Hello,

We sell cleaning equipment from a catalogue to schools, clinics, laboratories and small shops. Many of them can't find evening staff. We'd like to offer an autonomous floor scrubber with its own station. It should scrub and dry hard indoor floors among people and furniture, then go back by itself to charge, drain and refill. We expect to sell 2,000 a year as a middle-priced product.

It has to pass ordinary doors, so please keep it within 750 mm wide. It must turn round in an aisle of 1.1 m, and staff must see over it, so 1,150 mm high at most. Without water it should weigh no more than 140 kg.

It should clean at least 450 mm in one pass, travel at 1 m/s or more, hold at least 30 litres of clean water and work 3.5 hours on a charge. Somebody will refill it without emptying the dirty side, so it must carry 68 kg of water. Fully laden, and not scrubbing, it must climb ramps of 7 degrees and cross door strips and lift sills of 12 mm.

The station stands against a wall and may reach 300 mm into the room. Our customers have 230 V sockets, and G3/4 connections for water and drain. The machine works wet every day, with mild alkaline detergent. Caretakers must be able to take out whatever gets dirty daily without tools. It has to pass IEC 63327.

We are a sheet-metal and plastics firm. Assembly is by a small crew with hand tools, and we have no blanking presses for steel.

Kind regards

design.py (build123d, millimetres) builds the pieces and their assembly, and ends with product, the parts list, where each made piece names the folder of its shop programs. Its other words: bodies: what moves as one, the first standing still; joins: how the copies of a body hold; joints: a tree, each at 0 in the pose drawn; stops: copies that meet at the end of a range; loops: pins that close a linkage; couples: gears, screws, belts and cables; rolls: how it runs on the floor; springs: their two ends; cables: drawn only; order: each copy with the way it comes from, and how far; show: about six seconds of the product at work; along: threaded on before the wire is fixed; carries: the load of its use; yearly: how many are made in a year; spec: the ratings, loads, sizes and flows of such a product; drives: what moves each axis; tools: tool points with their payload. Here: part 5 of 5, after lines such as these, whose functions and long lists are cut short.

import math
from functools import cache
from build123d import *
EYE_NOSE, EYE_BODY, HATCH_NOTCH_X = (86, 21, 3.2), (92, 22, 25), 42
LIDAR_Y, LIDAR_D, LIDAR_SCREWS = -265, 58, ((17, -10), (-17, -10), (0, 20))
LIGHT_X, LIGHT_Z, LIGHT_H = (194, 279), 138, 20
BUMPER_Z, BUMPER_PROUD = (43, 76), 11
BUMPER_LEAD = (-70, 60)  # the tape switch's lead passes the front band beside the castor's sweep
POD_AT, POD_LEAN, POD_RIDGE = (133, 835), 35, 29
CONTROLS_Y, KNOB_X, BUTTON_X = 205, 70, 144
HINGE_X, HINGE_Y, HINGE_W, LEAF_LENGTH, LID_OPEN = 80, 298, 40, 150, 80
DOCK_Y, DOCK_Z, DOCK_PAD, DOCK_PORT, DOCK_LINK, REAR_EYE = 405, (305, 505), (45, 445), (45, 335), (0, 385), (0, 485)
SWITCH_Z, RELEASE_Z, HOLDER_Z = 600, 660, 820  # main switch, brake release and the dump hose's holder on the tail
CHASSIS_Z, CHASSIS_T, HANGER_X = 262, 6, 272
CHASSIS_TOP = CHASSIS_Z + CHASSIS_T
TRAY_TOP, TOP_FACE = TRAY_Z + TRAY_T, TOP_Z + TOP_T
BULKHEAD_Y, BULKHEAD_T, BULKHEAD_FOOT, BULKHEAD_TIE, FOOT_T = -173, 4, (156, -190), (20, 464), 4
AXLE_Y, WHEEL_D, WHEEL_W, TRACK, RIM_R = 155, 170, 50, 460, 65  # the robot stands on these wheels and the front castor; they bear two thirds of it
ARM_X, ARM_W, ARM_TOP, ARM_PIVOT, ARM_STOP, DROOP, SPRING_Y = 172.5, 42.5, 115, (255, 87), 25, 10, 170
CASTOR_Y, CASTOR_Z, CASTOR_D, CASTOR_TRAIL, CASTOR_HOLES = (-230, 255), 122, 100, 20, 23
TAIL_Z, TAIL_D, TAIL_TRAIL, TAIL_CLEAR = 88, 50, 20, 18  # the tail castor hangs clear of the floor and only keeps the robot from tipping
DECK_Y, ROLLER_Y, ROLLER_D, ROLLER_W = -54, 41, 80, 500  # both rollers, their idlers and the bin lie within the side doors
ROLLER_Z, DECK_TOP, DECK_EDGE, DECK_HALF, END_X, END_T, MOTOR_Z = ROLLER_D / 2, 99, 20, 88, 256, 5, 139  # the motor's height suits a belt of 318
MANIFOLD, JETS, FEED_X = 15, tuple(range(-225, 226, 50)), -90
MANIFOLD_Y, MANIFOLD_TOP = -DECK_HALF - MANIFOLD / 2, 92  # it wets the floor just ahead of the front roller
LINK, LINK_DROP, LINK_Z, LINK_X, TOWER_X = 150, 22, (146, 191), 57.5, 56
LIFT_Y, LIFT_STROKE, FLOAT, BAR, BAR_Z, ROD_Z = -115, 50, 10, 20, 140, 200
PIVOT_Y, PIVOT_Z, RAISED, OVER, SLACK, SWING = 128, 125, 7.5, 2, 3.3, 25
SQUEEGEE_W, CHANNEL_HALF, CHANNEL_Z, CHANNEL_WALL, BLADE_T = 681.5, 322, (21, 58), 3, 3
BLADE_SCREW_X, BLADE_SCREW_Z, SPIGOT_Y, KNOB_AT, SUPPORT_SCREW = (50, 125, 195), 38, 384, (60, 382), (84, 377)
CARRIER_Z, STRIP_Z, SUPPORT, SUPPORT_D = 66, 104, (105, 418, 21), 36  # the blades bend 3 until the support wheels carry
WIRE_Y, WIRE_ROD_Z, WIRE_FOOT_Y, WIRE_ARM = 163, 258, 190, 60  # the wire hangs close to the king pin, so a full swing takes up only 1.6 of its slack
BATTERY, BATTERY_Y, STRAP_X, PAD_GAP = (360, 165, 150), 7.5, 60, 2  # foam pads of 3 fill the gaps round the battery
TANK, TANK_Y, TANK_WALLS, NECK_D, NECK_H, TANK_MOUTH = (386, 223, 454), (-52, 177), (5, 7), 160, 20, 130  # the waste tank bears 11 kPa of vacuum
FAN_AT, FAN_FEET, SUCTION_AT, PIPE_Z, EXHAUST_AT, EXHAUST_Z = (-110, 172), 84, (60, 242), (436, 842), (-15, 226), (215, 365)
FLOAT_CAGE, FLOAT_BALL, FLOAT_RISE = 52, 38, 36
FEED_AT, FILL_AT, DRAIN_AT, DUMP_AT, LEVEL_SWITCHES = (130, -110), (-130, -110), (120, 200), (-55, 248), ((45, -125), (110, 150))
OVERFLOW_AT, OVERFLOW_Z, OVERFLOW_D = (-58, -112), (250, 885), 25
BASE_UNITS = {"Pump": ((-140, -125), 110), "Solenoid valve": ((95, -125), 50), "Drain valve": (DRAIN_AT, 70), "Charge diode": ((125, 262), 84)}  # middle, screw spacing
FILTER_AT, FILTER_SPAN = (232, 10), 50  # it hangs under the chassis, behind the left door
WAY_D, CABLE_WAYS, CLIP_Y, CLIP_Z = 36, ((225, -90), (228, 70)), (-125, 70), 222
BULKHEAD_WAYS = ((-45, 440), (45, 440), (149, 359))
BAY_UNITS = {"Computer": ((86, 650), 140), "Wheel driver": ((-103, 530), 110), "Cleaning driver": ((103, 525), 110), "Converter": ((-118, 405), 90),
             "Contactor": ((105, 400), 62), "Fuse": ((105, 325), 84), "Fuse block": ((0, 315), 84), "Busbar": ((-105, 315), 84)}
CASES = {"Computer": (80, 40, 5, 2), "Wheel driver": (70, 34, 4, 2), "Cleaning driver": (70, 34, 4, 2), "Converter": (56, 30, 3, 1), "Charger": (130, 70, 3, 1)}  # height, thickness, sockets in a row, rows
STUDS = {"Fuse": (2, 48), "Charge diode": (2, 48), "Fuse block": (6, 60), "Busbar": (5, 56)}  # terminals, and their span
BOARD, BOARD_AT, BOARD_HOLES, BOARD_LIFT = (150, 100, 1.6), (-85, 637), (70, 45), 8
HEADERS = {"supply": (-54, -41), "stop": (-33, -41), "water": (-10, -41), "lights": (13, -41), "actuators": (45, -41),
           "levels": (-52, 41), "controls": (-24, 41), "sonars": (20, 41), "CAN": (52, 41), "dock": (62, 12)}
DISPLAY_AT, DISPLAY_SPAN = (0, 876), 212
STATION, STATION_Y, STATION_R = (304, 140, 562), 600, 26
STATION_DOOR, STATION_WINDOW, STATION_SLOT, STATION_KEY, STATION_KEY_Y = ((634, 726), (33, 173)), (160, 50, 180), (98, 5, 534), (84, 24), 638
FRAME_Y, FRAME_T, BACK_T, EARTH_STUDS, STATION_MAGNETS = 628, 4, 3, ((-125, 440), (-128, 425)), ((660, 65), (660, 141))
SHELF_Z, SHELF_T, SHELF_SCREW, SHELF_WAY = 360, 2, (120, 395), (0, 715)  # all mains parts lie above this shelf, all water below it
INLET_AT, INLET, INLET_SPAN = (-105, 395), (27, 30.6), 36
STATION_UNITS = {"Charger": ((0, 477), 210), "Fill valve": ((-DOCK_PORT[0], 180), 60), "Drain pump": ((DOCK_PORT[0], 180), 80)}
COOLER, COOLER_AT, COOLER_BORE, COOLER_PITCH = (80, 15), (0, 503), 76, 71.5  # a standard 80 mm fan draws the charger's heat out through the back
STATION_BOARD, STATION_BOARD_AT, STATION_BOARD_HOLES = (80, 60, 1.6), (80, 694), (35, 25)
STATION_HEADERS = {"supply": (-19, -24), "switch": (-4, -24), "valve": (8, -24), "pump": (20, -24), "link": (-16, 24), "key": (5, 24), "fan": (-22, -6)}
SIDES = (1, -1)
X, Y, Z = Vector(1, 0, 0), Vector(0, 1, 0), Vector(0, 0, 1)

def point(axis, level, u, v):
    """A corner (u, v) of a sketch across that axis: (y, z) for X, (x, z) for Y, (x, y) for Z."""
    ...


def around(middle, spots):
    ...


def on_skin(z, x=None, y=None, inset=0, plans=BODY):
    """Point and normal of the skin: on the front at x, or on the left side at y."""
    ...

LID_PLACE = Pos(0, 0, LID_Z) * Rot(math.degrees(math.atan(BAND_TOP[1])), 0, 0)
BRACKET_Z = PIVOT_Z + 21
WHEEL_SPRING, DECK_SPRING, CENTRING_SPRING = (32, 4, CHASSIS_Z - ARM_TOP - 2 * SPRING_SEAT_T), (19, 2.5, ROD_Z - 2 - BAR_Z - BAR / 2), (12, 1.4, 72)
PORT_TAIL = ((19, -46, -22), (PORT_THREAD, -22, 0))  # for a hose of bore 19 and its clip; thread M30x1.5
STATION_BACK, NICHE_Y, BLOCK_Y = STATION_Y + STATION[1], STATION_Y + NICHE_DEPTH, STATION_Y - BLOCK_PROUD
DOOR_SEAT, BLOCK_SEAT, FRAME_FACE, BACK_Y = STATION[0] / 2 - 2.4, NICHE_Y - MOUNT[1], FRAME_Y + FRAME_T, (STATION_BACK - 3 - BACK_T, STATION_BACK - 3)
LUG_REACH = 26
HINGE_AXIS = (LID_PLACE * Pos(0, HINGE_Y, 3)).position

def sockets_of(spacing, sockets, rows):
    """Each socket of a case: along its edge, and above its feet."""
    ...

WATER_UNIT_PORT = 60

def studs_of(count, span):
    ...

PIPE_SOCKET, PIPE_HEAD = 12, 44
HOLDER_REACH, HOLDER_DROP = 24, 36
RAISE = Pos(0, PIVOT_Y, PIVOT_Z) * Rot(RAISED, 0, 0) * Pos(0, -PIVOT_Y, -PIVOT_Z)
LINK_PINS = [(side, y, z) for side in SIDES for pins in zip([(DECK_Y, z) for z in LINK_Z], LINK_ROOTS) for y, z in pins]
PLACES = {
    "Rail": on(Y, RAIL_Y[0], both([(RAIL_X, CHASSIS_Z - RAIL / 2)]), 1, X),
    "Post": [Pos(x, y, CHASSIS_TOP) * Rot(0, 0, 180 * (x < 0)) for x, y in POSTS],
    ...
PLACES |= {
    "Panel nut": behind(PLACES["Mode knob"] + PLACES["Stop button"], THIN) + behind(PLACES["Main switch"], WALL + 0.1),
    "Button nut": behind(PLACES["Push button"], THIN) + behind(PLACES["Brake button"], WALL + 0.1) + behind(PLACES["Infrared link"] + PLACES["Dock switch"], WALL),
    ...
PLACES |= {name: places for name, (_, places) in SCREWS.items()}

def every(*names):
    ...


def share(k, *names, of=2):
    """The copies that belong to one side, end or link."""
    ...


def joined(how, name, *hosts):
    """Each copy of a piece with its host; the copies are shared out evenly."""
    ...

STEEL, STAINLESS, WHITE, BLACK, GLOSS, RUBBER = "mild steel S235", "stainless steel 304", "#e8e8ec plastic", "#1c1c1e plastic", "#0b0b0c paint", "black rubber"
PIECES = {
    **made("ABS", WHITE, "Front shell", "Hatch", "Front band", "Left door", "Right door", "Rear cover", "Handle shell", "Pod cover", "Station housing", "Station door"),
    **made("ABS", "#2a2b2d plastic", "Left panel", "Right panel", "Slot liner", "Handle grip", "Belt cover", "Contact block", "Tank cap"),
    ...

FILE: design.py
DECK_FIXED = ("Deck housing", "End plate", "Deck tower", "Manifold", "Manifold plug", "Feed nut", "Feed elbow", "Deck guard", "Guard spacer", "Guard screw", "Roller motor", "Motor screw",
              "Belt", "Belt cover", "Belt cover screw", "Bearing housing", "Housing screw", "Drive bearing outer", "Idler plate", "Idler stub", "Stub screw", "Idler bearing inner",
              "Idler thumb screw", "Splash flap", "Flap strip", "Flap screw", "Debris bin", "Bin thumb screw")
CONTACT_PARTS = ("Contact washer", "Mounting nut", "Cable lug", "Contact nut")
LINKS = ("left lower link", "left upper link", "right lower link", "right upper link")
BODIES = {
    "frame": ["Chassis plate-1"],
    "lid": every("Lid top", "Lid base", "Lid screw", "Lid foot", "Hinge leaf", "Leaf screw", "Mode knob", "Stop button", "Push button") + every("Button nut")[:2] + every("Panel nut")[:2],
    "float ball": every("Float ball"),
    "lift rod": ["Actuator rod-1", *every("Float spindle", "Float stop", "Spring washer", "Deck spring")],
    "float bar": every("Float bar"),
    "deck": every(*DECK_FIXED) + every("Link pin", "Link pin nut")[::2],
    **{name: share(k, "Deck link", "Link bush", of=4) for k, name in enumerate(LINKS)},
    "king pin": every("King pin", "King pin clip", "Pivot bush", "Lever pin"),
    "squeegee": every("Squeegee arm", "Squeegee pin", "Squeegee channel", "Front blade", "Rear blade", "Front strap", "Rear strap", "Blade screw", "Squeegee knob", "Support pin",
                      "Squeegee pin nut", "Support pin nut", "Support bracket", "Support screw"),
    "wire rod": ["Actuator rod-2", "Eye bolt-1"],
    "station": every("Station housing", "Contact block", "Station door", "Station window", "Station lamp", "Station frame", "Station pillar", "Station back", *STATION_UNITS,
                     "Mains inlet", "Inlet screw", "Hose grommet", "Block screw", "Frame screw", "Station unit screw", "Back screw", "Sprung contact", "Port seal", "Earth stud", "Station magnet",
                     "Block boot", "Block insert", "Block mount", "Water nozzle", "Dock switch", "Station shelf", "Shelf screw", "Shelf grommet", "Station board", "Wall foot",
                     "Station fan", "Station fan screw")
               + share(1, *CONTACT_PARTS, "Port nut", "Infrared link", "Board pillar", "Board screw") + every("Button nut")[4:],
}
RUN = 600
JOINTS, STOPS, SPRINGS, DRIVES, COUPLES = [], [], [], [], []


def joint(name, kind, on_body, moves, at, axis, **more):
    JOINTS.append({"name": name, "type": kind, "on": on_body, "moves": moves, "at": list(at), "axis": list(axis), **more})


def stop(name, at, *between):
    STOPS.append({"joint": name, "at": at, "between": list(between)})


def spring(name, first, second, length):
    place = PLACES[name.split("-")[0]][int(name[-1]) - 1]
    SPRINGS.append({"copy": name, "from": [first, list(place.position)], "to": [second, list((place * Pos(0, 0, length)).position)]})


for k, (side, hand, end) in enumerate(zip(SIDES, ("left", "right"), ("rear", "front"))):
    n, castor = k + 1, ("Tail castor", "Castor")[k]
    BODIES |= {f"{hand} arm": share(k, "Drive arm", "Arm bush", "Axle spacer", "Axle nut", "Hub stator", "Arm buffer") + [f"Spring seat-{n}"], f"{hand} wheel": share(k, "Hub rotor", "Tyre"),
               f"{hand} support wheel": share(k, "Support wheel"), f"{end} castor": every(castor + " fork"), f"{end} castor wheel": every(castor + " wheel"),
               f"{end} roller": share(k, "Roller", "Drive shaft", "Shaft seal", "Drive bearing inner", "Bearing spacer", "Roller pulley", "Roller set screw") + share(1 - k, "Idler hub", "Idler bearing outer"),
               f"{end} motor": share(k, "Motor shaft", "Motor pulley", "Motor set screw")}
    joint(f"{hand} arm", "hinge", "frame", f"{hand} arm", (side * ARM_X, *ARM_PIVOT), X, range=[0, DROOP])  # the wheel drops where the floor falls away
    stop(f"{hand} arm", 0, f"Arm buffer-{n}", f"Spring post-{n}")
    stop(f"{hand} arm", DROOP, f"Drive arm-{n}", f"Arm pin-{2 * n}")
    spring(f"Wheel spring-{n}", f"{hand} arm", "frame", WHEEL_SPRING[2])
    joint(f"{hand} wheel", "hinge", f"{hand} arm", f"{hand} wheel", PLACES["Tyre"][k].position, X)
    DRIVES.append({"joint": f"{hand} wheel", "by": share(k, "Hub stator", "Hub rotor"), "rated": 12, "peak": 30, "speed": 810, "brake": True})
    joint(f"{end} castor", "hinge", "frame", f"{end} castor", (0, CASTOR_Y[1 - k], (TAIL_Z, CASTOR_Z)[k] - 11), Z)
    joint(f"{end} castor wheel", "hinge", f"{end} castor", f"{end} castor wheel", PLACES[castor + " wheel"][0].position, X)

joint("deck lift", "slide", "frame", "lift rod", (0, LIFT_Y, CHASSIS_TOP), Z, range=[0, LIFT_STROKE], after={"deck float": -FLOAT})
joint("deck float", "slide", "lift rod", "float bar", (0, LIFT_Y, BAR_Z), Z, range=[-FLOAT, FLOAT], after={"deck lift": 2 * FLOAT})
stop("deck float", -FLOAT, "Float bar-1", "Float spindle-1")
stop("deck float", FLOAT, "Float bar-1", "Float stop-1")
spring("Deck spring-1", "float bar", "lift rod", DECK_SPRING[2])
for name, (side, y, z) in zip(LINKS, LINK_PINS[1::2]):
    joint(name, "hinge", "frame", name, (side * (LINK_X + 3), y, z), X)
joint("deck", "hinge", LINKS[0], "deck", (LINK_X + 3, DECK_Y, LINK_Z[0]), X)
LOOPS = [*({"between": [name, "deck"], "at": [side * (LINK_X + 3), y, z], "axis": list(X)} for name, (side, y, z) in zip(LINKS[1:], LINK_PINS[2::2])),
         {"between": ["deck", "float bar"], "type": "slot", "at": [TOWER_X - 2, LIFT_Y, BAR_Z], "axis": list(X), "along": list(Y)}]

WIRE_RATIO = math.degrees(1 / WIRE_ARM)
LOWERED = -RAISED / WIRE_RATIO  # the blades touch the floor
joint("squeegee swing", "hinge", "frame", "king pin", (0, PIVOT_Y, BRACKET_Z), Z, range=[-SWING, SWING], after={"squeegee actuator": LOWERED})
joint("squeegee lift", "hinge", "king pin", "squeegee", (0, PIVOT_Y, PIVOT_Z), X)
joint("squeegee actuator", "slide", "frame", "wire rod", (0, WIRE_Y, CHASSIS_TOP), Z, range=[LOWERED - SLACK / WIRE_RATIO, OVER / WIRE_RATIO])
COUPLES.append({"follows": "squeegee lift", "drive": "squeegee actuator", "ratio": WIRE_RATIO, "cable": True})  # the wire only lifts; at work it is paid out to the end and hangs slack
stop("squeegee swing", -SWING, "Squeegee arm-1", "Swing buffer-1")
stop("squeegee swing", SWING, "Squeegee arm-1", "Swing buffer-2")
spring("Centring spring-1", "frame", "king pin", CENTRING_SPRING[2])
DRIVES += [{"joint": name, "by": share(k, "Actuator case", "Actuator rod"), "rated": 500, "peak": 750, "speed": 10, "brake": True} for k, name in enumerate(("deck lift", "squeegee actuator"))]

for k, (side, hand, end) in enumerate(zip(SIDES, ("left", "right"), ("rear", "front"))):
    joint(f"{hand} support wheel", "hinge", "squeegee", f"{hand} support wheel", PLACES["Support wheel"][k].position, X)
    joint(f"{end} roller", "hinge", "deck", f"{end} roller", PLACES["Roller"][k].position, X)
    joint(f"{end} motor", "hinge", "deck", f"{end} motor", PLACES["Motor shaft"][k].position, X)
    COUPLES.append({"follows": f"{end} motor", "drive": f"{end} roller", "between": share(k, "Motor pulley", "Roller pulley"), "belt": f"Belt-{k + 1}"})
    DRIVES.append({"joint": f"{end} roller", "by": share(k, "Roller motor", "Motor shaft"), "rated": 1.5, "peak": 4, "speed": 5400})

joint("float shut-off", "slide", "frame", "float ball", PLACES["Float ball"][0].position, Z, range=[0, FLOAT_RISE], holds_by="load")
stop("float shut-off", 0, "Float ball-1", "Air strainer-1")
stop("float shut-off", FLOAT_RISE, "Float ball-1", "Air strainer-1")

joint("lid", "hinge", "frame", "lid", HINGE_AXIS, -X, range=[0, LID_OPEN], holds_by=["Hinge post-1", "Hinge leaf-1"])
stop("lid", 0, "Lid foot-1", "Upper band-1")
stop("lid", LID_OPEN, "Hinge leaf-1", "Hinge post-1")

# No axis of the robot: the station stands on the floor, hooked on two wall bolts with its feet against the wall, and the robot backs up to it and drives off
joint("leaving the station", "slide", "frame", "station", (0, STATION_Y, 0), Y, range=[0, RUN], loose=True)

WELDED_ON = ("Nose plate", "Rear bridge", "Centre bracket", "Rail", "Inner cheek", "Outer cheek", "Spring anchor", "Battery tray", "Post")
JOINS = [join for how, name, *hosts in (
    *(("weld", name, "Chassis plate") for name in WELDED_ON), ("weld", "Side beam", "Post-1", "Post-2"), ("weld", "Side beam", "Post-3", "Post-4"), ("weld", "Cross beam", "Tank tray"),
    ("weld", "Handle arm", "Post-3", "Post-4"), ("weld", "Feed nut", "Manifold"), ("weld", "Drain fitting", "Waste tank"), ("weld", "Dump fitting", "Waste tank"),
    ("weld", "End plate", "Deck housing"), ("weld", "Deck tower", "Deck housing"), ("weld", "Manifold", "Deck housing"), ("weld", "Tank fitting", "Clean tank"), ("weld", "Fill fitting", "Clean tank"),
    ("press", "Post insert", "Post"), ("press", "Arm bush", "Drive arm"), ("press", "Link bush", "Deck link"), ("press", "King pin bush", "Centre bracket", "Chassis plate"),
    ("press", "Pivot bush", "King pin"), ("press", "Lever pin", "King pin"), ("snap", "King pin clip", "King pin"), ("press", "Float stop", "Float spindle"), ("press", "Manifold plug", "Manifold"),
    ("press", "Drive bearing outer", "Bearing housing"), ("press", "Drive bearing inner", "Drive shaft"), ("press", "Shaft seal", "Drive shaft"),
    ("press", "Idler bearing inner", "Idler stub"), ("press", "Idler bearing outer", "Idler hub"),
    ("rests", "Clean tank", "Tank tray"), ("rests", "Waste tank", "Tank tray"), ("glue", "Cap gasket", "Tank cap"), ("press", "Cap gasket", "Clean tank", "Waste tank"),
    ("press", "Pipe grommet", "Waste tank"), ("press", "Standpipe", "Pipe grommet"), ("glue", "Air strainer", "Standpipe-1"), ("glue", "Inlet elbow", "Standpipe-2"),
    ("press", "Sensor grommet", "Clean tank", "Waste tank"), ("press", "Level switch", "Sensor grommet"), ("press", "Fan cuff", "Fan"), ("clamp", "Hose clip", "Fan cuff", "Fan cuff", "Silencer"), ("press", "Silencer", "Fan"),
    ("press", "Overflow grommet", "Clean tank"), ("press", "Overflow pipe", "Overflow grommet"), ("press", "Debris basket", "Inlet elbow"), ("press", "Neck gasket", "Clean tank", "Waste tank"),
    ("press", "Band plug", "Upper band"), ("glue", "Rear camera", "Rear cover"), ("press", "Shelf grommet", "Station shelf"), ("press", "Block insert", "Contact block"), ("glue", "Block boot", "Contact block"),
    ("press", "Chassis grommet", "Chassis plate"), ("press", "Bulkhead grommet", "Bulkhead"), ("press", "Hose grommet", "Station back"),
    ("crimp", "Rivet nut", *every("Side beam") * 2, *every("Handle arm") * 2), ("crimp", "Panel rivet nut", "Post-1", "Post-3", "Post-2", "Post-4"),
    ("press", "Band grommet", "Nose plate"), ("snap", "Band stud", "Band grommet"), ("glue", "Cable clip", *every("Rail") * 2), ("press", "Check valve", "Water port-2"),
    ("glue", "Battery pad", *every("Battery tray") * 4, "Battery strap"),
    ("press", "Sonar sleeve", "Front band-1", "Front band-1", "Rear cover-1", "Rear cover-1", "Left panel-1", "Right panel-1"),
    ("press", "White sonar", *every("Sonar sleeve")[:4]), ("press", "Black sonar", *every("Sonar sleeve")[4:]), ("press", "Hatch sleeve", "Front shell"), ("press", "Hatch sleeve", "Hatch"),
    ("glue", "Door magnet", "Left door", "Right door"), ("magnet", "Door magnet", "Chassis plate"), ("glue", "Bumper", "Front band"), ("glue", "Tape switch", "Bumper"),
    ("glue", "Left lens", "Front band"), ("glue", "Right lens", "Front band"), ("glue", "Left light", "Left lens"), ("glue", "Right light", "Right lens"),
    ("glue", "Pod cover", "Left pod", "Right pod"), ("glue", "Pod camera", "Left pod", "Right pod"), ("glue", "Lid foot", "Lid base"),
    ("glue", "Station magnet", "Station door"), ("magnet", "Station magnet", "Station frame"), ("glue", "Station window", "Station housing"), ("glue", "Station lamp", "Station housing"), ("press", "Port seal", "Water nozzle"),
) for join in joined(how, name, *hosts)]


def put(what, way=Z, travel=40):
    """One step: all copies of a piece, or the copies and groups listed."""
    return {"put": every(what) if isinstance(what, str) else what, "from": list(way), "travel": travel}


def steer(what, *moves):
    return {"put": every(what) if isinstance(what, str) else what, "path": [list(move) for move in moves]}


def own_axis(copy, travel=30):
    name, number = copy.rsplit("-", 1)
    return put([copy], Plane(PLACES[name][int(number) - 1]).z_dir * math.copysign(1, travel), abs(travel))


def each(what, travel=30):
    """Each copy along its own axis: from its head's side, or from the other if the travel is negative."""
    return [own_axis(copy, travel) for copy in (every(what) if isinstance(what, str) else what)]


def group(name, first, *steps):
    return {"group": name, "steps": [{"put": first if isinstance(first, list) else [first]}, *steps]}


def roller_drive(k):
    out, mine = X * SIDES[k], lambda *names: share(k, *names)
    bearing = lambda n: [mine("Drive bearing inner")[n], mine("Drive bearing outer")[n]]
    return [group(f"spindle {k + 1}", mine("Drive shaft"), put(mine("Shaft seal"), out, 60), put(mine("Bearing housing"), out, 60), put(bearing(0), out, 50),
                  put(mine("Bearing spacer"), out), put(bearing(1), out)),
            group(f"idler {k + 1}", mine("Idler stub"), put(mine("Idler bearing inner", "Idler bearing outer"), -out), put(mine("Idler hub"), -out), put(mine("Idler plate"), out),
                  *each(mine("Stub screw")), put(mine("Splash flap"), out), put(mine("Flap strip"), out), *each(mine("Flap screw")))]


def roller_end(k):
    out, mine = X * SIDES[k], lambda *names: share(k, *names)
    return [put([f"@spindle {k + 1}"], -out), *each(mine("Housing screw"))]


def belt_drive(k):
    out, mine = X * SIDES[k], lambda *names: share(k, *names)
    return [steer(mine("Roller motor", "Motor shaft"), out * -20, Z * 64, out * 180), *each(mine("Motor screw")),
            put(mine("Motor pulley"), out), put(mine("Roller pulley"), out), *each(mine("Motor set screw", "Roller set screw")), {"put": mine("Belt"), "in_place": "wound"},  # looped over the motor pulley and slid onto the large one
            put(mine("Belt cover"), out), *each(mine("Belt cover screw"))]


def drive_unit(k):
    out, mine = X * SIDES[k], lambda *names: share(k, *names)
    return group(f"drive {k + 1}", mine("Drive arm"), *each(mine("Arm bush"), -10), put(mine("Axle spacer"), -Z), put(mine("Hub stator", "Hub rotor", "Tyre"), out, 70), *each(mine("Axle nut")),
                 put([f"Spring seat-{k + 1}"]), *each(mine("Arm buffer")))


def through_neck(what, at, way, reach):
    """Lifted off its seat, brought under the mouth by its own middle, and drawn out."""
    return steer(what, way * (PIPE_SOCKET + 1), X * -at[0], Y * (TANK_Y[1] + reach - at[1]), Z * 190)


def docking_parts(k, contact, port, way):
    return [put(every(contact, port) + share(k, "Infrared link"), way, 60), *each(share(k, *CONTACT_PARTS, "Port nut"), 50), *each([f"Button nut-{k + 4}"])]


TILTED = Plane(RAISE).z_dir
ORDER = [
    # Frame
    {"put": ["Chassis plate-1"]}, put("Rail", -Z), put("Nose plate", -Z, 60), put(every("Rear bridge", "Centre bracket", "Inner cheek", "Outer cheek", "Spring anchor"), -Z), put("Battery tray"), put("Post"),
    *(put(share(k, "Side beam"), X * side) for k, side in enumerate(SIDES)), put("Handle arm", Y), put("Post insert"), put("Rivet nut"), *each("Panel rivet nut", -15),
    put("Chassis grommet"), put("Band grommet", -Y), put("Cable clip", -Z),
    *(put(every(f"{name} plate", f"{name} fork", f"{name} wheel"), -Z) for name in ("Castor", "Tail castor")), *each("Castor screw"),
    *(put(share(k, "Actuator case", "Actuator rod"), Z, 80) for k in range(2)), *each("Actuator screw"), *each("Eye bolt"),
    *each("King pin bush", -10), group("king pin", "King pin-1", put("Pivot bush", X, 60)), put(["@king pin"], -Z, 170), put("King pin clip", -X), put("Lever pin", -Y),
    put("Centring spring", -Z), *each("Swing buffer"),
    # Deck
    group("float", "Float spindle-1", put("Float bar", Z, 100), put("Float stop", Z, 70), put("Deck spring", Z, 70), put("Spring washer")), put(["@float"], -Z),
    *roller_drive(0), *roller_drive(1),
    group("deck", "Deck housing-1", *(put(share(k, "End plate"), X * side) for k, side in enumerate(SIDES)), put("Deck tower"), put("Manifold", -Y), put("Feed nut")),
    group("brush deck", "@deck", *each("Manifold plug", 12), *each("Feed elbow"), *roller_end(0), *roller_end(1)),
    steer(["@brush deck"], Y * 31, Z * -220),
    *(step for k, name in enumerate(LINKS) for step in (group(name, f"Deck link-{k + 1}", *each(share(k, "Link bush", of=4), -10)), put(["@" + name], X * SIDES[k // 2], 15))), *each("Link pin", 22),
    *(steer([f"Link pin nut-{n}"], X * -14 * side, Y * 70, Z * -20, X * 330 * side) for n, side in zip((1, 5), SIDES)), *each([f"Link pin nut-{n}" for n in (2, 3, 4, 6, 7, 8)], 12),
    *belt_drive(0), *belt_drive(1), put("Guard spacer", X), put("Deck guard", X), *each("Guard screw"),
    # Wheels and squeegee arm
    put(share(1, "Spring seat"), -Z), put("Spring post", -Z), *each("Spring screw"), put("Wheel spring", -Z, 140),
    drive_unit(0), drive_unit(1), put(["@drive 1", "@drive 2"], -Z, 120), *each("Arm pin", 65), *each("Arm pin nut", 12),
    put("Squeegee arm", Plane(RAISE).y_dir, 220), *each("Squeegee pin", 95), *each("Squeegee pin nut", 12),
    # Battery, water and air
    put(every("Battery pad")[:4]), put("Battery", Z, 660), group("strap", "Battery strap-1", put(["Battery pad-5"], -Z, 170)), put(["@strap"], Z, 170), *each("Strap screw"),
    put(every(*BASE_UNITS)), *each("Base unit screw"), put("Filter", X, 60), *each("Filter screw", 15),
    put("Fan mount"), group("fan", "Fan-1", put("Silencer", -Z), put(["Hose clip-3"], -Z, 150)), put(["@fan"], Z, 210), *each("Fan screw"), put("Fan cuff"), put(every("Hose clip")[:2]),
    group("tray", "Tank tray-1", put("Cross beam", -Z)), put(["@tray"], Z, 490), *each("Tray screw"),
    group("clean tank", "Clean tank-1", put(every("Tank fitting", "Fill fitting", "Overflow grommet"), -Z), put(["Sensor grommet-1"], -Z), put(["Level switch-1"], -Z, 420),
          put("Overflow pipe", -Z, 450), put(["Neck gasket-1"])),
    group("waste tank", "Waste tank-1", put(every("Drain fitting", "Dump fitting"), -Z), put(["Sensor grommet-2"], -Z), put(["Level switch-2"], -Z, 420), put("Pipe grommet", -Z), put("Standpipe", -Z, 420),
          through_neck(every("Air strainer", "Float ball"), FAN_AT, Z, FLOAT_CAGE / 2), through_neck("Inlet elbow", SUCTION_AT, Z, 12), through_neck("Debris basket", SUCTION_AT, -Y, 86), put(["Neck gasket-2"])),
    put(["@clean tank", "@waste tank"], Z, 680),
    # Electronics
    put("Bulkhead", -Y), put("Bulkhead grommet", -Y), steer("Bulkhead screw", Z * 15, Y * -70), *each("Tie screw"), put("Top plate", Z, 220), put("Handle hoop"), *each("Post screw"), *each("Hoop screw"),
    *(group(f"cap {n}", f"Tank cap-{n}", put([f"Cap gasket-{n}"], -Z)) for n in (1, 2)), put(["@cap 1", "@cap 2"]),
    put(every(*BAY_UNITS), -Y), *each("Bay screw"), *each(share(0, "Board pillar")), put("Controller board", -Y), *each(share(0, "Board screw")), put("Display", -Y), *each("Display screw"),
    *(group(f"camera {k + 1}", f"{name} camera bracket-1", *each(share(k, "Front camera")), *each(share(k, "Camera screw"), 9)) for k, name in enumerate(("Upper", "Lower"))),
    put(["@camera 1", "@camera 2"], -Y), *each("Bracket screw"),
    put("Slot liner", -Y, 180), *each("Liner screw"), steer(every("Lidar base", "Lidar window"), Z * -50, Y * -80), *each("Lidar screw"),
    # Covers
    *(group(f"{hand} light", f"{hand.title()} lens-1", put(f"{hand.title()} light", Y)) for hand in ("left", "right")),
    group("bumper", "Bumper-1", put("Tape switch", Y, 190)),
    group("front band", "Front band-1", *each(share(0, "Sonar sleeve", of=3), -20), *each(share(0, "White sonar")), put(["@left light", "@right light"], Y, 120),
          put("Band stud", Y), *each("Band screw", 60), put(["@bumper"], -Y, 200)), put(["@front band"], -Y, 200),
    *(step for k, hand in enumerate(("left", "right")) for step in (group(f"{hand} panel", f"{hand.title()} panel-1", *each([f"Sonar sleeve-{k + 5}"], -20), *each(share(k, "Black sonar"))), put([f"@{hand} panel"], X * SIDES[k], 120))),
    *each("Panel screw", 80), put("Upper band", Z, 150), put("Band plug"), *each("Top washer", 50), *each("Top screw", 50),
    group("lid top", "Lid top-1", *each(every("Mode knob", "Stop button", "Push button")), *each(every("Panel nut")[:2] + every("Button nut")[:2])),
    group("lid", "Lid base-1", *(put(share(k, "Hinge post", "Hinge leaf"), Plane(LID_PLACE).z_dir, 60) for k in range(2)), *each("Leaf screw"), put(["@lid top"], Plane(LID_PLACE).z_dir),
          *each("Lid screw"), *each("Lid foot", -10)),
    put(["@lid"]), *each("Hinge screw", 45),
    group("rear cover", "Rear cover-1", *each(share(1, "Sonar sleeve", of=3), -20), *each(share(1, "White sonar")), *each(every("Main switch", "Brake button", "Hose holder"), 40),
          *each(["Panel nut-3", "Button nut-3", "Holder nut-1"]), put("Rear camera", -Y), *docking_parts(0, "Charging contact", "Water port", Y), put("Check valve", Y, 60)),
    put(["@rear cover"], Y, 380), *each("Rear screw", 50),
    group("front shell", "Front shell-1", put("Hatch sleeve", -Y)), put(["@front shell"], -Y, 470), *each("Shell screw", 60),
    put("Handle grip", Z, 160), put("Handle shell", Z, 230), *each("Handle screw"),
    *(step for k, hand in enumerate(("left", "right")) for step in (group(f"{hand} pod", f"{hand.title()} pod-1", put(share(k, "Pod camera"), -X * SIDES[k])), put([f"@{hand} pod"], X * SIDES[k]))),
    *each("Pod screw", 50), *(put(share(k, "Pod cover"), X * side) for k, side in enumerate(SIDES)), put("Hatch", -Y, 80),
    # Rollers and bin, through the side doors
    *(put(share(k, "Roller"), -X * side, 560) for k, side in enumerate(SIDES)), *(put([f"@idler {k + 1}"], X * side, 80) for k, side in enumerate(SIDES)), *each("Idler thumb screw"),
    put("Debris bin", -X, 560), *each("Bin thumb screw"),
    *(step for k, hand in enumerate(("left", "right")) for step in (group(f"{hand} door", f"{hand.title()} door-1", *each(share(k, "Door magnet"), -10)), put([f"@{hand} door"], X * SIDES[k]))),
    group("support", "Support bracket-1", *each("Support wheel"), *each("Support pin"), *each("Support pin nut", 12)),
    group("squeegee", "Squeegee channel-1", put(every("Front blade", "Rear blade"), -TILTED, 60), put(every("Front strap", "Rear strap"), -TILTED, 60), *each("Blade screw"),
          put(["@support"], TILTED, 70), *each("Support screw")),
    put(["@squeegee"], Plane(RAISE).y_dir, 70), *each("Squeegee knob"),
    # Station
    group("block", "Contact block-1", put("Block insert", Y), put("Block boot", Y), *docking_parts(1, "Sprung contact", "Water nozzle", -Y), *each("Dock switch"), *each(["Button nut-6"]),
          put("Port seal", -Y), *each("Block mount")),
    group("station door", "Station door-1", put("Station magnet", -X)), group("station back", "Station back-1", *each(["Earth stud-2"]), *each("Wall foot"), *each("Station fan"), *each("Station fan screw")),
    group("shelf", "Station shelf-1", put("Shelf grommet"), *each(share(1, "Board pillar")), put("Station board"), *each(share(1, "Board screw"))),
    group("station frame", "Station frame-1", put(every(*STATION_UNITS), Y), *each("Station unit screw"), put(["@shelf"], Y, 110), *each("Shelf screw"), *each("Station pillar"), *each(["Earth stud-1"])),
    group("station", "Station housing-1", put("Station window", -Y), put(["@block"], -Y, 60), *each("Block screw", 50), put(["@station frame"], Y, 120), *each("Frame screw"),
          put("Station lamp"), put(["@station door"], X), put(["@station back"], Y), *each("Back screw"), put(every("Mains inlet", "Hose grommet"), Y), *each("Inlet screw")),
    put(["@station"], Y),
]


def cable(d, finish, *way, body="frame"):
    """Runs through corners (x, y, z) on one body, or (body, x, y, z); each corner is rounded."""
    bodies, spots = [c[0] if len(c) == 4 else body for c in way], [Vector(*c[-3:]) for c in way]
    legs = [b - a for a, b in zip(spots, spots[1:])]
    ways = [leg.normalized() for leg in legs]
    needs = [0, *(math.tan(math.radians(a.get_angle(b)) / 2) for a, b in zip(ways, ways[1:])), 0]
    through = [(bodies[0], spots[0], ways[0])]
    for k in range(1, len(spots) - 1):
        radius = min(5 * d, *(0.96 * legs[n].length / (needs[n] + needs[n + 1]) for n in (k - 1, k)))
        through += [(bodies[k], spots[k] - ways[k - 1] * radius * needs[k], ways[k - 1]), (bodies[k], spots[k] + ways[k] * radius * needs[k], ways[k])]
    through.append((bodies[-1], spots[-1], ways[-1]))
    return {"d": d, "finish": finish, "through": [[body, [round(v, 1) for v in at], [round(v, 3) for v in heading]] for body, at, heading in through]}


def in_station(d, finish, *way):
    return cable(d, finish, *way, body="station")


def plug(name, k, drop=24, pin=0):
    """From a socket of a case on the bulkhead, downward."""
    (x, z), spacing = BAY_UNITS[name]
    depth, _, *sockets = CASES[name]
    along, height = sockets_of(spacing, *sockets)[k]
    spot = (x + along + pin, BULKHEAD_Y - height, z - depth / 2)
    return [spot, (*spot[:2], spot[2] - 5 - drop)]


def terminal(name, k, lead=30):
    """From a stud of a fuse holder or busbar on the bulkhead, forward."""
    (x, z), _ = BAY_UNITS[name]
    return [(x + studs_of(*STUDS[name])[k], STUD_TIP - more, z) for more in (0, lead)]


def lug(k):
    """From the lug of a charging contact, downward."""
    return [tuple((PLACES["Cable lug"][k] * Pos(LUG_REACH + more, 0, 3.4)).position) for more in (0, 22)]


def charger(k, pin=0):
    """From a socket of the charger, downward."""
    (x, z), spacing = STATION_UNITS["Charger"]
    depth, _, *sockets = CASES["Charger"]
    along, height = sockets_of(spacing, *sockets)[k]
    return [(x - along + pin, FRAME_FACE + height, z - depth / 2 - drop) for drop in (0, 26)]


def station_header(name):
    """From a header of the station's board, upward."""
    (x, y), = around(STATION_BOARD_AT, [STATION_HEADERS[name]])
    return [(x, y, SHELF_Z + SHELF_T + BOARD_LIFT + BOARD[2] + lift) for lift in (0, 24)]


def header(name, pin=0):
    """From a header of the controller board, forward."""
    (x, z), = around(BOARD_AT, [HEADERS[name]])
    return [(x + pin, BULKHEAD_Y - BOARD_LIFT - BOARD[2], z), (x + pin, -220, z)]


def aft(k, dx=0, dz=0):
    """Through a hole of the bulkhead, to the rear."""
    x, z = BULKHEAD_WAYS[k]
    return [(x + dx, -202, z + dz), (x + dx, -148, z + dz)]


def to_side(side, *way):
    return [(*c[:-3], side * c[-3], *c[-2:]) for c in way]


def into(place, depth, lead=22):
    """Along a part's own axis into its back."""
    return [tuple((place * Pos(0, 0, -depth - z)).position) for z in (lead, 0)]


def from_board(name, dx=0, dz=0, pin=0):
    """From a header down past the wheel driver and through the bulkhead."""
    start = header(name, pin)
    return [*start, (start[1][0] / 2 - 30, -220, 485), *aft(0, dx, dz)]


def in_lid(x, y, z):
    return ("lid", *(LID_PLACE * Pos(x, y, z)).position)


RED, BLUE, GREY, HOSE = "#b3121b rubber", "#2f4f8f rubber", "#6a6d72 rubber", "#b9c6cc plastic"
DOWN_FRONT = [(200, -140, 400), (222, -92, 385), (222, -92, 236)]  # through the chassis above the deck
TO_REAR = [(200, -140, 420), (232, -70, 378), (232, 240, 378)]
TO_SWITCH = [(170, 303, 378), (80, 306, 400), (60, 306, SWITCH_Z), (11, 310, SWITCH_Z)]
UP_TAIL = to_side(-1, *TO_REAR, (170, 303, 378), (30, 303, 400))
LID_WAY = [*UP_TAIL, (-30, 303, 850), (0, 292, 900), (0, 292, 935), in_lid(0, 292, -22), in_lid(0, 291, -7)]

PLUS, MINUS = ((BATTERY[0] / 2 + 9, BATTERY_Y + y, CHASSIS_TOP + 117) for y in (15, 45))
STUD_Y, STUD_TIP, VALVE_Z, FILTER_Z, FEED_Z = BULKHEAD_Y - 13, BULKHEAD_Y - 28, CHASSIS_TOP + 24, CHASSIS_Z - 24, MANIFOLD_TOP + 16
LIVE, SWITCHED, EARTH = (105, STUD_Y, 433), (105, STUD_Y, 367), "#7fae2a rubber"
BARB_Z, TAIL_Y, NOZZLE_Y, UNIT_Y = TRAY_TOP - 26, DOCK_Y + PORT_TAIL[0][1], BLOCK_Y - PORT_TAIL[0][1], FRAME_FACE + WATER_UNIT_PORT
DIODE = [(BASE_UNITS["Charge diode"][0][0] + x, BASE_UNITS["Charge diode"][0][1], CHASSIS_TOP + 28) for x in studs_of(*STUDS["Charge diode"])]
HOLDER_PLUG = (PLACES["Hose holder"][0] * Pos(0, HOLDER_DROP, HOLDER_REACH)).position

# Supply rails
#   28.8 V, 40 A at rated load: battery > time-lag fuse 60 A > main switch > contactor and fuse block. All returns meet on the busbar.
#   Charging: station 33.6 V, 30 A > contacts > diode > fuse > battery; the diode keeps the robot's contacts dead.
#   Fuse block: converter (10 A), controller board (5 A), brake release (3 A), and behind the contactor the board's outputs (10 A).
#   28.8 V behind the contactor: wheel driver (two hub motors of 30 A peak, with their encoders and brakes), cleaning driver (two roller motors of 20 A peak, fan 12 A).
#   Stop button: one closed contact feeds the contactor's coil, the other the enable inputs of both drivers. The board precharges the rail behind the contactor,
#     and measures it to find a welded contact. While the brake button is held, it feeds the hub brakes past contactor and driver, so that the robot can be pushed.
#   Controller board: contactor coil, two actuator bridges (3 A), pump, solenoid and drain valve, lights, all pulsed down to 24 V; inputs for six sonars,
#     two level sensors (a full waste tank stops the fan), tape switch (watched through its end resistor), knob and buttons; infrared link; CAN to both drivers and the computer.
#   12 V, 8 A and 5 V, 3 A from the converter: computer, and through its USB sockets five cameras, lidar and display.
#   Station: 230 V, 5 A > fused inlet > charger > contacts; frame and back are earthed. The charger's 24 V, 3 A feed the station board, and through the dock switch
#     its outputs: charger enable with the cooling fan (0.1 A), fill valve and drain pump. Each is on only while the docked robot asks for it over the infrared link.
# The leads of motors, valves and sensors hold all their cores in one sheath; the hoses stand among the cables, without their clips
CABLES = [
    # Power
    cable(8, RED, PLUS, (224, *PLUS[1:]), (224, -100, 396), (156, -98, 396), (149, -135, 357), (155, -230, 355), (129, -230, 312), terminal("Fuse", 1)[0]),
    cable(8, RED, *terminal("Fuse", 0, 33), (143, -234, 366), (141, -135, 366), (145, -96, 382), (228, -96, 368), (232, 240, 368), *TO_SWITCH),
    cable(8, RED, (-11, 310, SWITCH_Z), (-60, 306, SWITCH_Z), (-60, 306, 412), (170, 303, 412), (232, 240, 418), (232, -70, 418), (180, -145, 436), *aft(1, 4)[::-1], (105, -202, 462), LIVE),
    cable(8, RUBBER, MINUS, (234, *MINUS[1:]), (234, -110, 408), *aft(0, -4, -5)[::-1], (-52, -226, 350), *terminal("Busbar", 4)[::-1]),
    cable(6, RED, SWITCHED, (105, STUD_Y, 346), (50, -198, 346), (50, -214, 455), *plug("Wheel driver", 3, 30)[::-1]),
    cable(6, RUBBER, *terminal("Busbar", 2, 26), (-92, -216, 445), *plug("Wheel driver", 2, 26)[::-1]),
    cable(6, RED, SWITCHED, (105, STUD_Y, 346), (58, -192, 346), (58, -188, 450), plug("Cleaning driver", 0)[0]),
    cable(6, RUBBER, *terminal("Busbar", 3, 26), (-60, -228, 452), (40, -226, 458), *plug("Cleaning driver", 4, 22)[::-1]),
    cable(6, RED, LIVE, (105, STUD_Y, 456), (44, -232, 456), (44, -234, 345), *terminal("Fuse block", 0, 26)[::-1]),
    cable(6, RED, SWITCHED, (105, STUD_Y, 348), (60, -226, 350), *terminal("Fuse block", 4, 26)[::-1]),
    cable(3, RED, *terminal("Fuse block", 1, 18), (-80, -206, 350), *plug("Converter", 2, 18)[::-1]),
    cable(3, RUBBER, *terminal("Busbar", 1, 16), *plug("Converter", 1, 18)[::-1]),
    cable(5, RUBBER, *plug("Converter", 0, 22), (-160, -218, 350), (-160, -218, 440), (30, -218, 570), *plug("Computer", 0, 24)[::-1]),
    cable(3, RED, *terminal("Fuse block", 2, 22), (-52, -224, 345), (-60, -224, 470), *header("supply", -6)[::-1]),
    cable(3, RUBBER, *terminal("Busbar", 0, 22), (-133, -226, 478), *header("supply", -2)[::-1]),
    cable(3, RED, *terminal("Fuse block", 5, 22), (44, -226, 345), (44, -230, 470), (-60, -232, 490), *header("supply", 6)[::-1]),
    *(cable(3, finish, *start, *aft(0, 8, dz), *UP_TAIL, (-30, 303, RELEASE_Z - 20), tuple((PLACES["Brake button"][0] * Pos(-8, 0, -20)).position))
      for finish, start, dz in ((RED, [*terminal("Fuse block", 3, 18), (-44, -220, 345)], 3), (GREY, plug("Wheel driver", 7, 24), 7))),
    cable(6, RED, *lug(0), (70, 330, 400), (95, 300, 400), (*DIODE[0][:2], 375), DIODE[0]),
    cable(6, RED, DIODE[1], (*DIODE[1][:2], 340), (152, 302, 395), (150, 303, 590), (11, 310, SWITCH_Z)),
    cable(6, RUBBER, *lug(1), (-30, 335, 405), (40, 312, 425), (165, 290, 428), (226, 245, 388), (228, 170, 388), (228, MINUS[1], 388), MINUS),

    # Motors and actuators
    *(cable(7, RUBBER, *plug("Wheel driver", k, 40), *aft(0, 6 * side, -4), *to_side(side, (200, -145, 432), (238, -70, 330), (228, CLIP_Y[1], 330), (228, CLIP_Y[1], CLIP_Z), (88, CLIP_Y[1], CLIP_Z),
            (f"{hand} arm", 88, AXLE_Y, WHEEL_D / 2), (f"{hand} arm", ARM_X - ARM_W / 2 - 15.5, AXLE_Y, WHEEL_D / 2))) for k, (side, hand) in enumerate(zip(SIDES, ("left", "right")))),
    *(cable(6, RUBBER, *plug("Cleaning driver", k + 1, 35), *aft(1, 0, 4), *to_side(side, *DOWN_FRONT, (175, CLIP_Y[0], CLIP_Z), (100, CLIP_Y[0], CLIP_Z), ("deck", 108, DECK_Y, MOTOR_Z), ("deck", END_X - 110, DECK_Y, MOTOR_Z)))
      for k, side in enumerate(SIDES)),
    cable(6, RUBBER, *plug("Cleaning driver", 3, 35), *aft(1, -6, 4), *to_side(-1, *TO_REAR[:2], (232, 140, 404), (200, 172, 404), (173, 172, 404))),
    cable(4, RUBBER, *from_board("actuators"), (0, -160, 400), (0, LIFT_Y - 22, 400)),
    cable(4, RUBBER, *from_board("actuators", -5), *TO_REAR[:2], (232, 140, 395), (60, WIRE_Y, 400), (22, WIRE_Y, 400)),
    cable(4, RUBBER, *from_board("water", 5), (-160, -148, 400), (-160, -125, CHASSIS_TOP + 46)),
    cable(4, RUBBER, *from_board("water", 0, -6), (60, -148, 400), (95, -125, 380), (95, -125, CHASSIS_TOP + 70)),
    cable(4, RUBBER, *from_board("water", 0, -9), *TO_REAR[:2], (232, 160, 305), (190, DRAIN_AT[1], 305), (DRAIN_AT[0] + 28, DRAIN_AT[1], 305)),
    cable(3, RUBBER, *header("stop"), (-60, -226, 520), (-50, -226, 465), (60, -246, 440), (105, -246, 400), (105, BULKHEAD_Y - 58, 400)),
    # Signals
    cable(4, BLUE, *header("CAN"), (30, -220, 580), *plug("Computer", 5, 18)[::-1]),
    cable(4, BLUE, *header("CAN"), (-60, -216, 468), *plug("Wheel driver", 4, 18)[::-1]),
    cable(4, BLUE, *plug("Wheel driver", 5, 19), *plug("Cleaning driver", 5, 14)[::-1]),
    *(cable(4, GREY, *start, *LID_WAY, in_lid(KNOB_X / 4, 250, -4), in_lid(KNOB_X + pin, 235, -3), in_lid(KNOB_X + pin, CONTROLS_Y + 10, -3))
      for start, pin in ((from_board("stop", 4, 6), -3), ([*plug("Wheel driver", 6, 24), *aft(0, 0, 8)], 3))),
    cable(3, GREY, *from_board("dock", -6, 8), *UP_TAIL[:-1], (-30, 303, DOCK_LINK[1]), *into(PLACES["Infrared link"][0], 24)),
    *(cable(3, GREY, *from_board("controls", -4, 6), *LID_WAY, in_lid(x / 4, 240, -6), in_lid(x, 226, -6), in_lid(x, CONTROLS_Y, 0)) for x in (-KNOB_X, BUTTON_X, -BUTTON_X)),
    *(cable(3, GREY, *from_board("sonars", -4, -6), *to_side(side, *DOWN_FRONT, (205, -140, 165), (170, -215, 136)), *into(place, 20)) for side, place in zip(SIDES, PLACES["White sonar"])),
    *(cable(3, GREY, *from_board("sonars", -7, -2), *to_side(side, *TO_REAR[:2], (234, 64, 360), (234, 64, 238), (214, 235, 236)), *into(place, 20, 14)) for side, place in zip(SIDES, PLACES["White sonar"][2:])),
    *(cable(3, GREY, *from_board("sonars", -9, 2), *to_side(side, *TO_REAR[:2]), *into(place, 20)) for side, place in zip(SIDES, PLACES["Black sonar"])),
    *(cable(2, finish, *from_board("lights", 8, -6, pin), *to_side(side, *DOWN_FRONT, (215, -140, 165), (x - 10, -215, LIGHT_Z), (x, on_skin(LIGHT_Z, x=x, inset=7.6)[0].Y, LIGHT_Z)))
      for side in SIDES for finish, pin, x in ((RED, -1.25, 207), (RUBBER, 1.25, 215))),
    cable(3, GREY, *from_board("controls", 9), *to_side(-1, *DOWN_FRONT, (205, -140, 165), (150, -225, 148)), (BUMPER_LEAD[0], -290, 148), tuple(point(Y, -290, *BUMPER_LEAD)),
          tuple(on_skin(BUMPER_LEAD[1], x=BUMPER_LEAD[0], inset=7.6 - BUMPER_PROUD)[0])),
    cable(3, GREY, *from_board("levels", 4, -9), (0, -148, 424), (*LEVEL_SWITCHES[0], 424), (*LEVEL_SWITCHES[0], TRAY_TOP - 14)),
    cable(3, GREY, *from_board("levels", -4, -9), *TO_REAR[:2], (232, 150, 420), (*LEVEL_SWITCHES[1], 420), (*LEVEL_SWITCHES[1], TRAY_TOP - 14)),
    *(cable(4, RUBBER, *plug("Computer", k, 24), (75, -222, 565), (75, -225, z), tuple((place * Pos(40, 0, -45)).position), tuple((place * Pos(40, 0, -EYE_BODY[2])).position))
      for k, z, place in zip((1, 6), (490, 460), PLACES["Front camera"])),
    cable(4, RUBBER, *plug("Computer", 3, 24), (90, -218, 565), (50, -218, 470), *aft(1, 0, -6), *TO_REAR, (170, 303, 378), (30, 303, 440), *into(PLACES["Rear camera"][0], 9, 40)),
    cable(4, RUBBER, *plug("Computer", 2, 24), (90, -226, 565), (60, -240, 330), (0, LIDAR_Y, 296), (0, LIDAR_Y, CHASSIS_Z)),
    cable(4, RUBBER, *plug("Computer", 7, 24), (86, -226, 580), (40, -226, 800), (40, -221, DISPLAY_AT[1] - 30)),
    *(cable(4, RUBBER, *plug("Computer", k, 24), (131, -226, 580), *to_side(side, (135, -222, 720), (190, -150, 750), (226, -55, 755), (227, 20, 755), (208, POD_AT[0] - 8, POD_AT[1] - 10),
            (240, POD_AT[0] - 8, POD_AT[1] - 10)), tuple((place * Pos(0, 0, -9)).position)) for k, side, place in zip((4, 9), SIDES, PLACES["Pod camera"])),
    # Squeegee wire, hoses
    cable(2, "stainless steel", ("wire rod", 0, WIRE_Y, WIRE_ROD_Z - 28), ("squeegee", *(RAISE * Pos(0, WIRE_FOOT_Y, STRIP_Z + 2)).position)),
    # The suction hose is a wire-reinforced polyurethane stretch hose, bore 38, 340 long at rest and 680 drawn out, 0.05 N/mm: it follows the squeegee down and through its swing
    cable(42, "#2a2b2d plastic", ("squeegee", *(RAISE * Pos(0, SPIGOT_Y, CHANNEL_Z[1] + 36)).position), ("squeegee", *(RAISE * Pos(0, SPIGOT_Y, 160)).position), (*SUCTION_AT, 350), (*SUCTION_AT, PIPE_Z[0])),
    cable(8, HOSE, (*FEED_AT, BARB_Z), (*FEED_AT, 394), (228, -98, 370), (FILTER_AT[0], -98, FILTER_Z), (FILTER_AT[0], FILTER_AT[1] - 21, FILTER_Z)),
    cable(8, HOSE, (FILTER_AT[0], FILTER_AT[1] + 21, FILTER_Z), (FILTER_AT[0], 64, FILTER_Z), (236, 64, 315), (240, -125, 315), (170, -125, VALVE_Z), (115, -125, VALVE_Z)),
    cable(8, HOSE, (75, -125, VALVE_Z), (42, -125, VALVE_Z), (42, -150, 360), (-108, -150, 360), (-108, -137, CHASSIS_TOP + 63)),
    cable(8, HOSE, (-108, -113, CHASSIS_TOP + 63), (-108, -113, 358), (-230, -96, 358), (-230, -96, 232), (-195, -150, 205), ("deck", -160, DECK_Y + MANIFOLD_Y, FEED_Z), ("deck", FEED_X - 16, DECK_Y + MANIFOLD_Y, FEED_Z)),
    cable(25, HOSE, (-DOCK_PORT[0], TAIL_Y, DOCK_PORT[1]), (-DOCK_PORT[0], 295, DOCK_PORT[1]), (-190, 285, DOCK_PORT[1]), (-241, 240, DOCK_PORT[1]), (-238, -112, 345), (*FILL_AT, 365), (*FILL_AT, BARB_Z)),
    cable(25, HOSE, (*DRAIN_AT, BARB_Z), (*DRAIN_AT, CHASSIS_TOP + 112)),
    cable(25, HOSE, (DRAIN_AT[0], DRAIN_AT[1] + 45, DOCK_PORT[1]), (DRAIN_AT[0], 282, DOCK_PORT[1]), (DOCK_PORT[0], 325, DOCK_PORT[1]), (DOCK_PORT[0], TAIL_Y, DOCK_PORT[1])),
    cable(32, "#2a2b2d plastic", (*DUMP_AT, BARB_Z), (*DUMP_AT, 325), (-76, 326, 250), (-118, 400, 190), (-142, 366, 310), (-138, 360, 560), (0, HOLDER_PLUG.Y + 2, 715), tuple(HOLDER_PLUG)),
    # Station
    *(in_station(6, finish, *lug(k + 2), (side * 25, 612, 381), *charger(1, 2.5 * side)[::-1]) for k, (side, finish) in enumerate(zip(SIDES, (RED, RUBBER)))),
    in_station(7, RUBBER, *charger(2), (INLET_AT[0] + 7, 690, INLET_AT[1]), (INLET_AT[0] + 7, BACK_Y[1] - 20, INLET_AT[1])),
    in_station(3, EARTH, (INLET_AT[0] - 3, BACK_Y[1] - 20, INLET_AT[1]), (INLET_AT[0] - 3, 690, INLET_AT[1]), (EARTH_STUDS[0][0], 660, EARTH_STUDS[0][1]), (EARTH_STUDS[0][0], FRAME_FACE + 8, EARTH_STUDS[0][1])),
    in_station(3, EARTH, (INLET_AT[0] - 3, BACK_Y[1] - 20, INLET_AT[1]), (INLET_AT[0] - 3, 700, INLET_AT[1]), (EARTH_STUDS[1][0], 704, EARTH_STUDS[1][1]), (EARTH_STUDS[1][0], BACK_Y[0] - 8, EARTH_STUDS[1][1])),
    in_station(3, RUBBER, *charger(0), (62, 658, 398), *station_header("supply")[::-1]),
    in_station(3, GREY, *station_header("switch"), (30, 650, 395), (15, 606, 395), *into(PLACES["Dock switch"][0], 24, 18)),
    in_station(3, GREY, *station_header("link"), (20, 680, 395), *into(PLACES["Infrared link"][1], 24, 40)),
    in_station(3, GREY, *station_header("key"), (75, 715, 420), (75, 715, 550), (0, 680, 550), (0, STATION_KEY_Y, 549), tuple(PLACES["Station lamp"][0].position)),
    in_station(3, RUBBER, *station_header("fan"), (58, BACK_Y[0] - COOLER[1] / 2, 402), *((x, BACK_Y[0] - COOLER[1] / 2, COOLER_AT[1] - 26) for x in (58, COOLER_AT[0] + COOLER[0] / 2))),
    *(in_station(3, RUBBER, *station_header(name), (side * 1.5, SHELF_WAY[1], 395), (side * 1.5, SHELF_WAY[1], 300), (side * 10, 655, 260), (x, 655, z + 50), (x, 655, z + spacing / 2 - 7))
      for name, unit, side in (("pump", "Drain pump", 1), ("valve", "Fill valve", -1)) for (x, z), spacing in [STATION_UNITS[unit]]),
    *(in_station(25, HOSE, (x, NOZZLE_Y, DOCK_PORT[1]), (x, UNIT_Y, DOCK_PORT[1]), (x, UNIT_Y, z + spacing / 2 + 17)) for (x, z), spacing in (STATION_UNITS["Fill valve"], STATION_UNITS["Drain pump"])),
]

product = {
    "name": "Autonomous floor scrubber with station",
    "yearly": 2000,
    "pieces": PIECES,
    "bodies": BODIES,
    "joins": JOINS,
    "joints": JOINTS,
    "stops": STOPS,
    "loops": LOOPS,
    "couples": COUPLES,
    "springs": SPRINGS,
    "drives": DRIVES,
    "rolls": {"along": list(-Y), "wheels": [["left wheel", "Tyre-1"], ["right wheel", "Tyre-2"], ["front castor wheel", "Castor wheel-1"]]},
    "tools": [{"on": "Tank tray-1", "at": [0, sum(TANK_Y) / 2, TRAY_TOP + TANK[2] / 2], "payload_kg": 68}],
    "carries": [{"on": ["Tank tray-1"], "newtons": 670}],
    "cables": CABLES,
    "order": ORDER,
    "show": [{"move": {"squeegee actuator": LOWERED}, "seconds": 1},
             {"move": {"roll": RUN, "leaving the station": RUN, "rear roller": -2160, "front roller": 2160}, "seconds": 3, "steady": True},
             {"move": {"deck lift": LIFT_STROKE, "deck float": -FLOAT, "squeegee actuator": 0}, "seconds": 1},
             {"move": {"lid": LID_OPEN}, "seconds": 1}],
    "spec": {"size": [SQUEEGEE_W, None, 1012], "grams": 121700 + 12000, "volts": 28.8, "watts": 490, "run_hours": 3.5,  # the station's 12 kg are an estimate
             "flows": [{"of": "air", "bar": 0.11, "in": [*SUCTION_AT, PIPE_Z[0] + 4], "out": [*EXHAUST_AT, EXHAUST_Z[0] + 4], "open": {"float shut-off": 0}, "shut": {"float shut-off": FLOAT_RISE}, "bore": 18},
                       {"of": "water", "bar": 0.05, "in": [*FILL_AT, BARB_Z + 4], "out": [*OVERFLOW_AT, OVERFLOW_Z[0] + 4], "bore": 14}]},
}
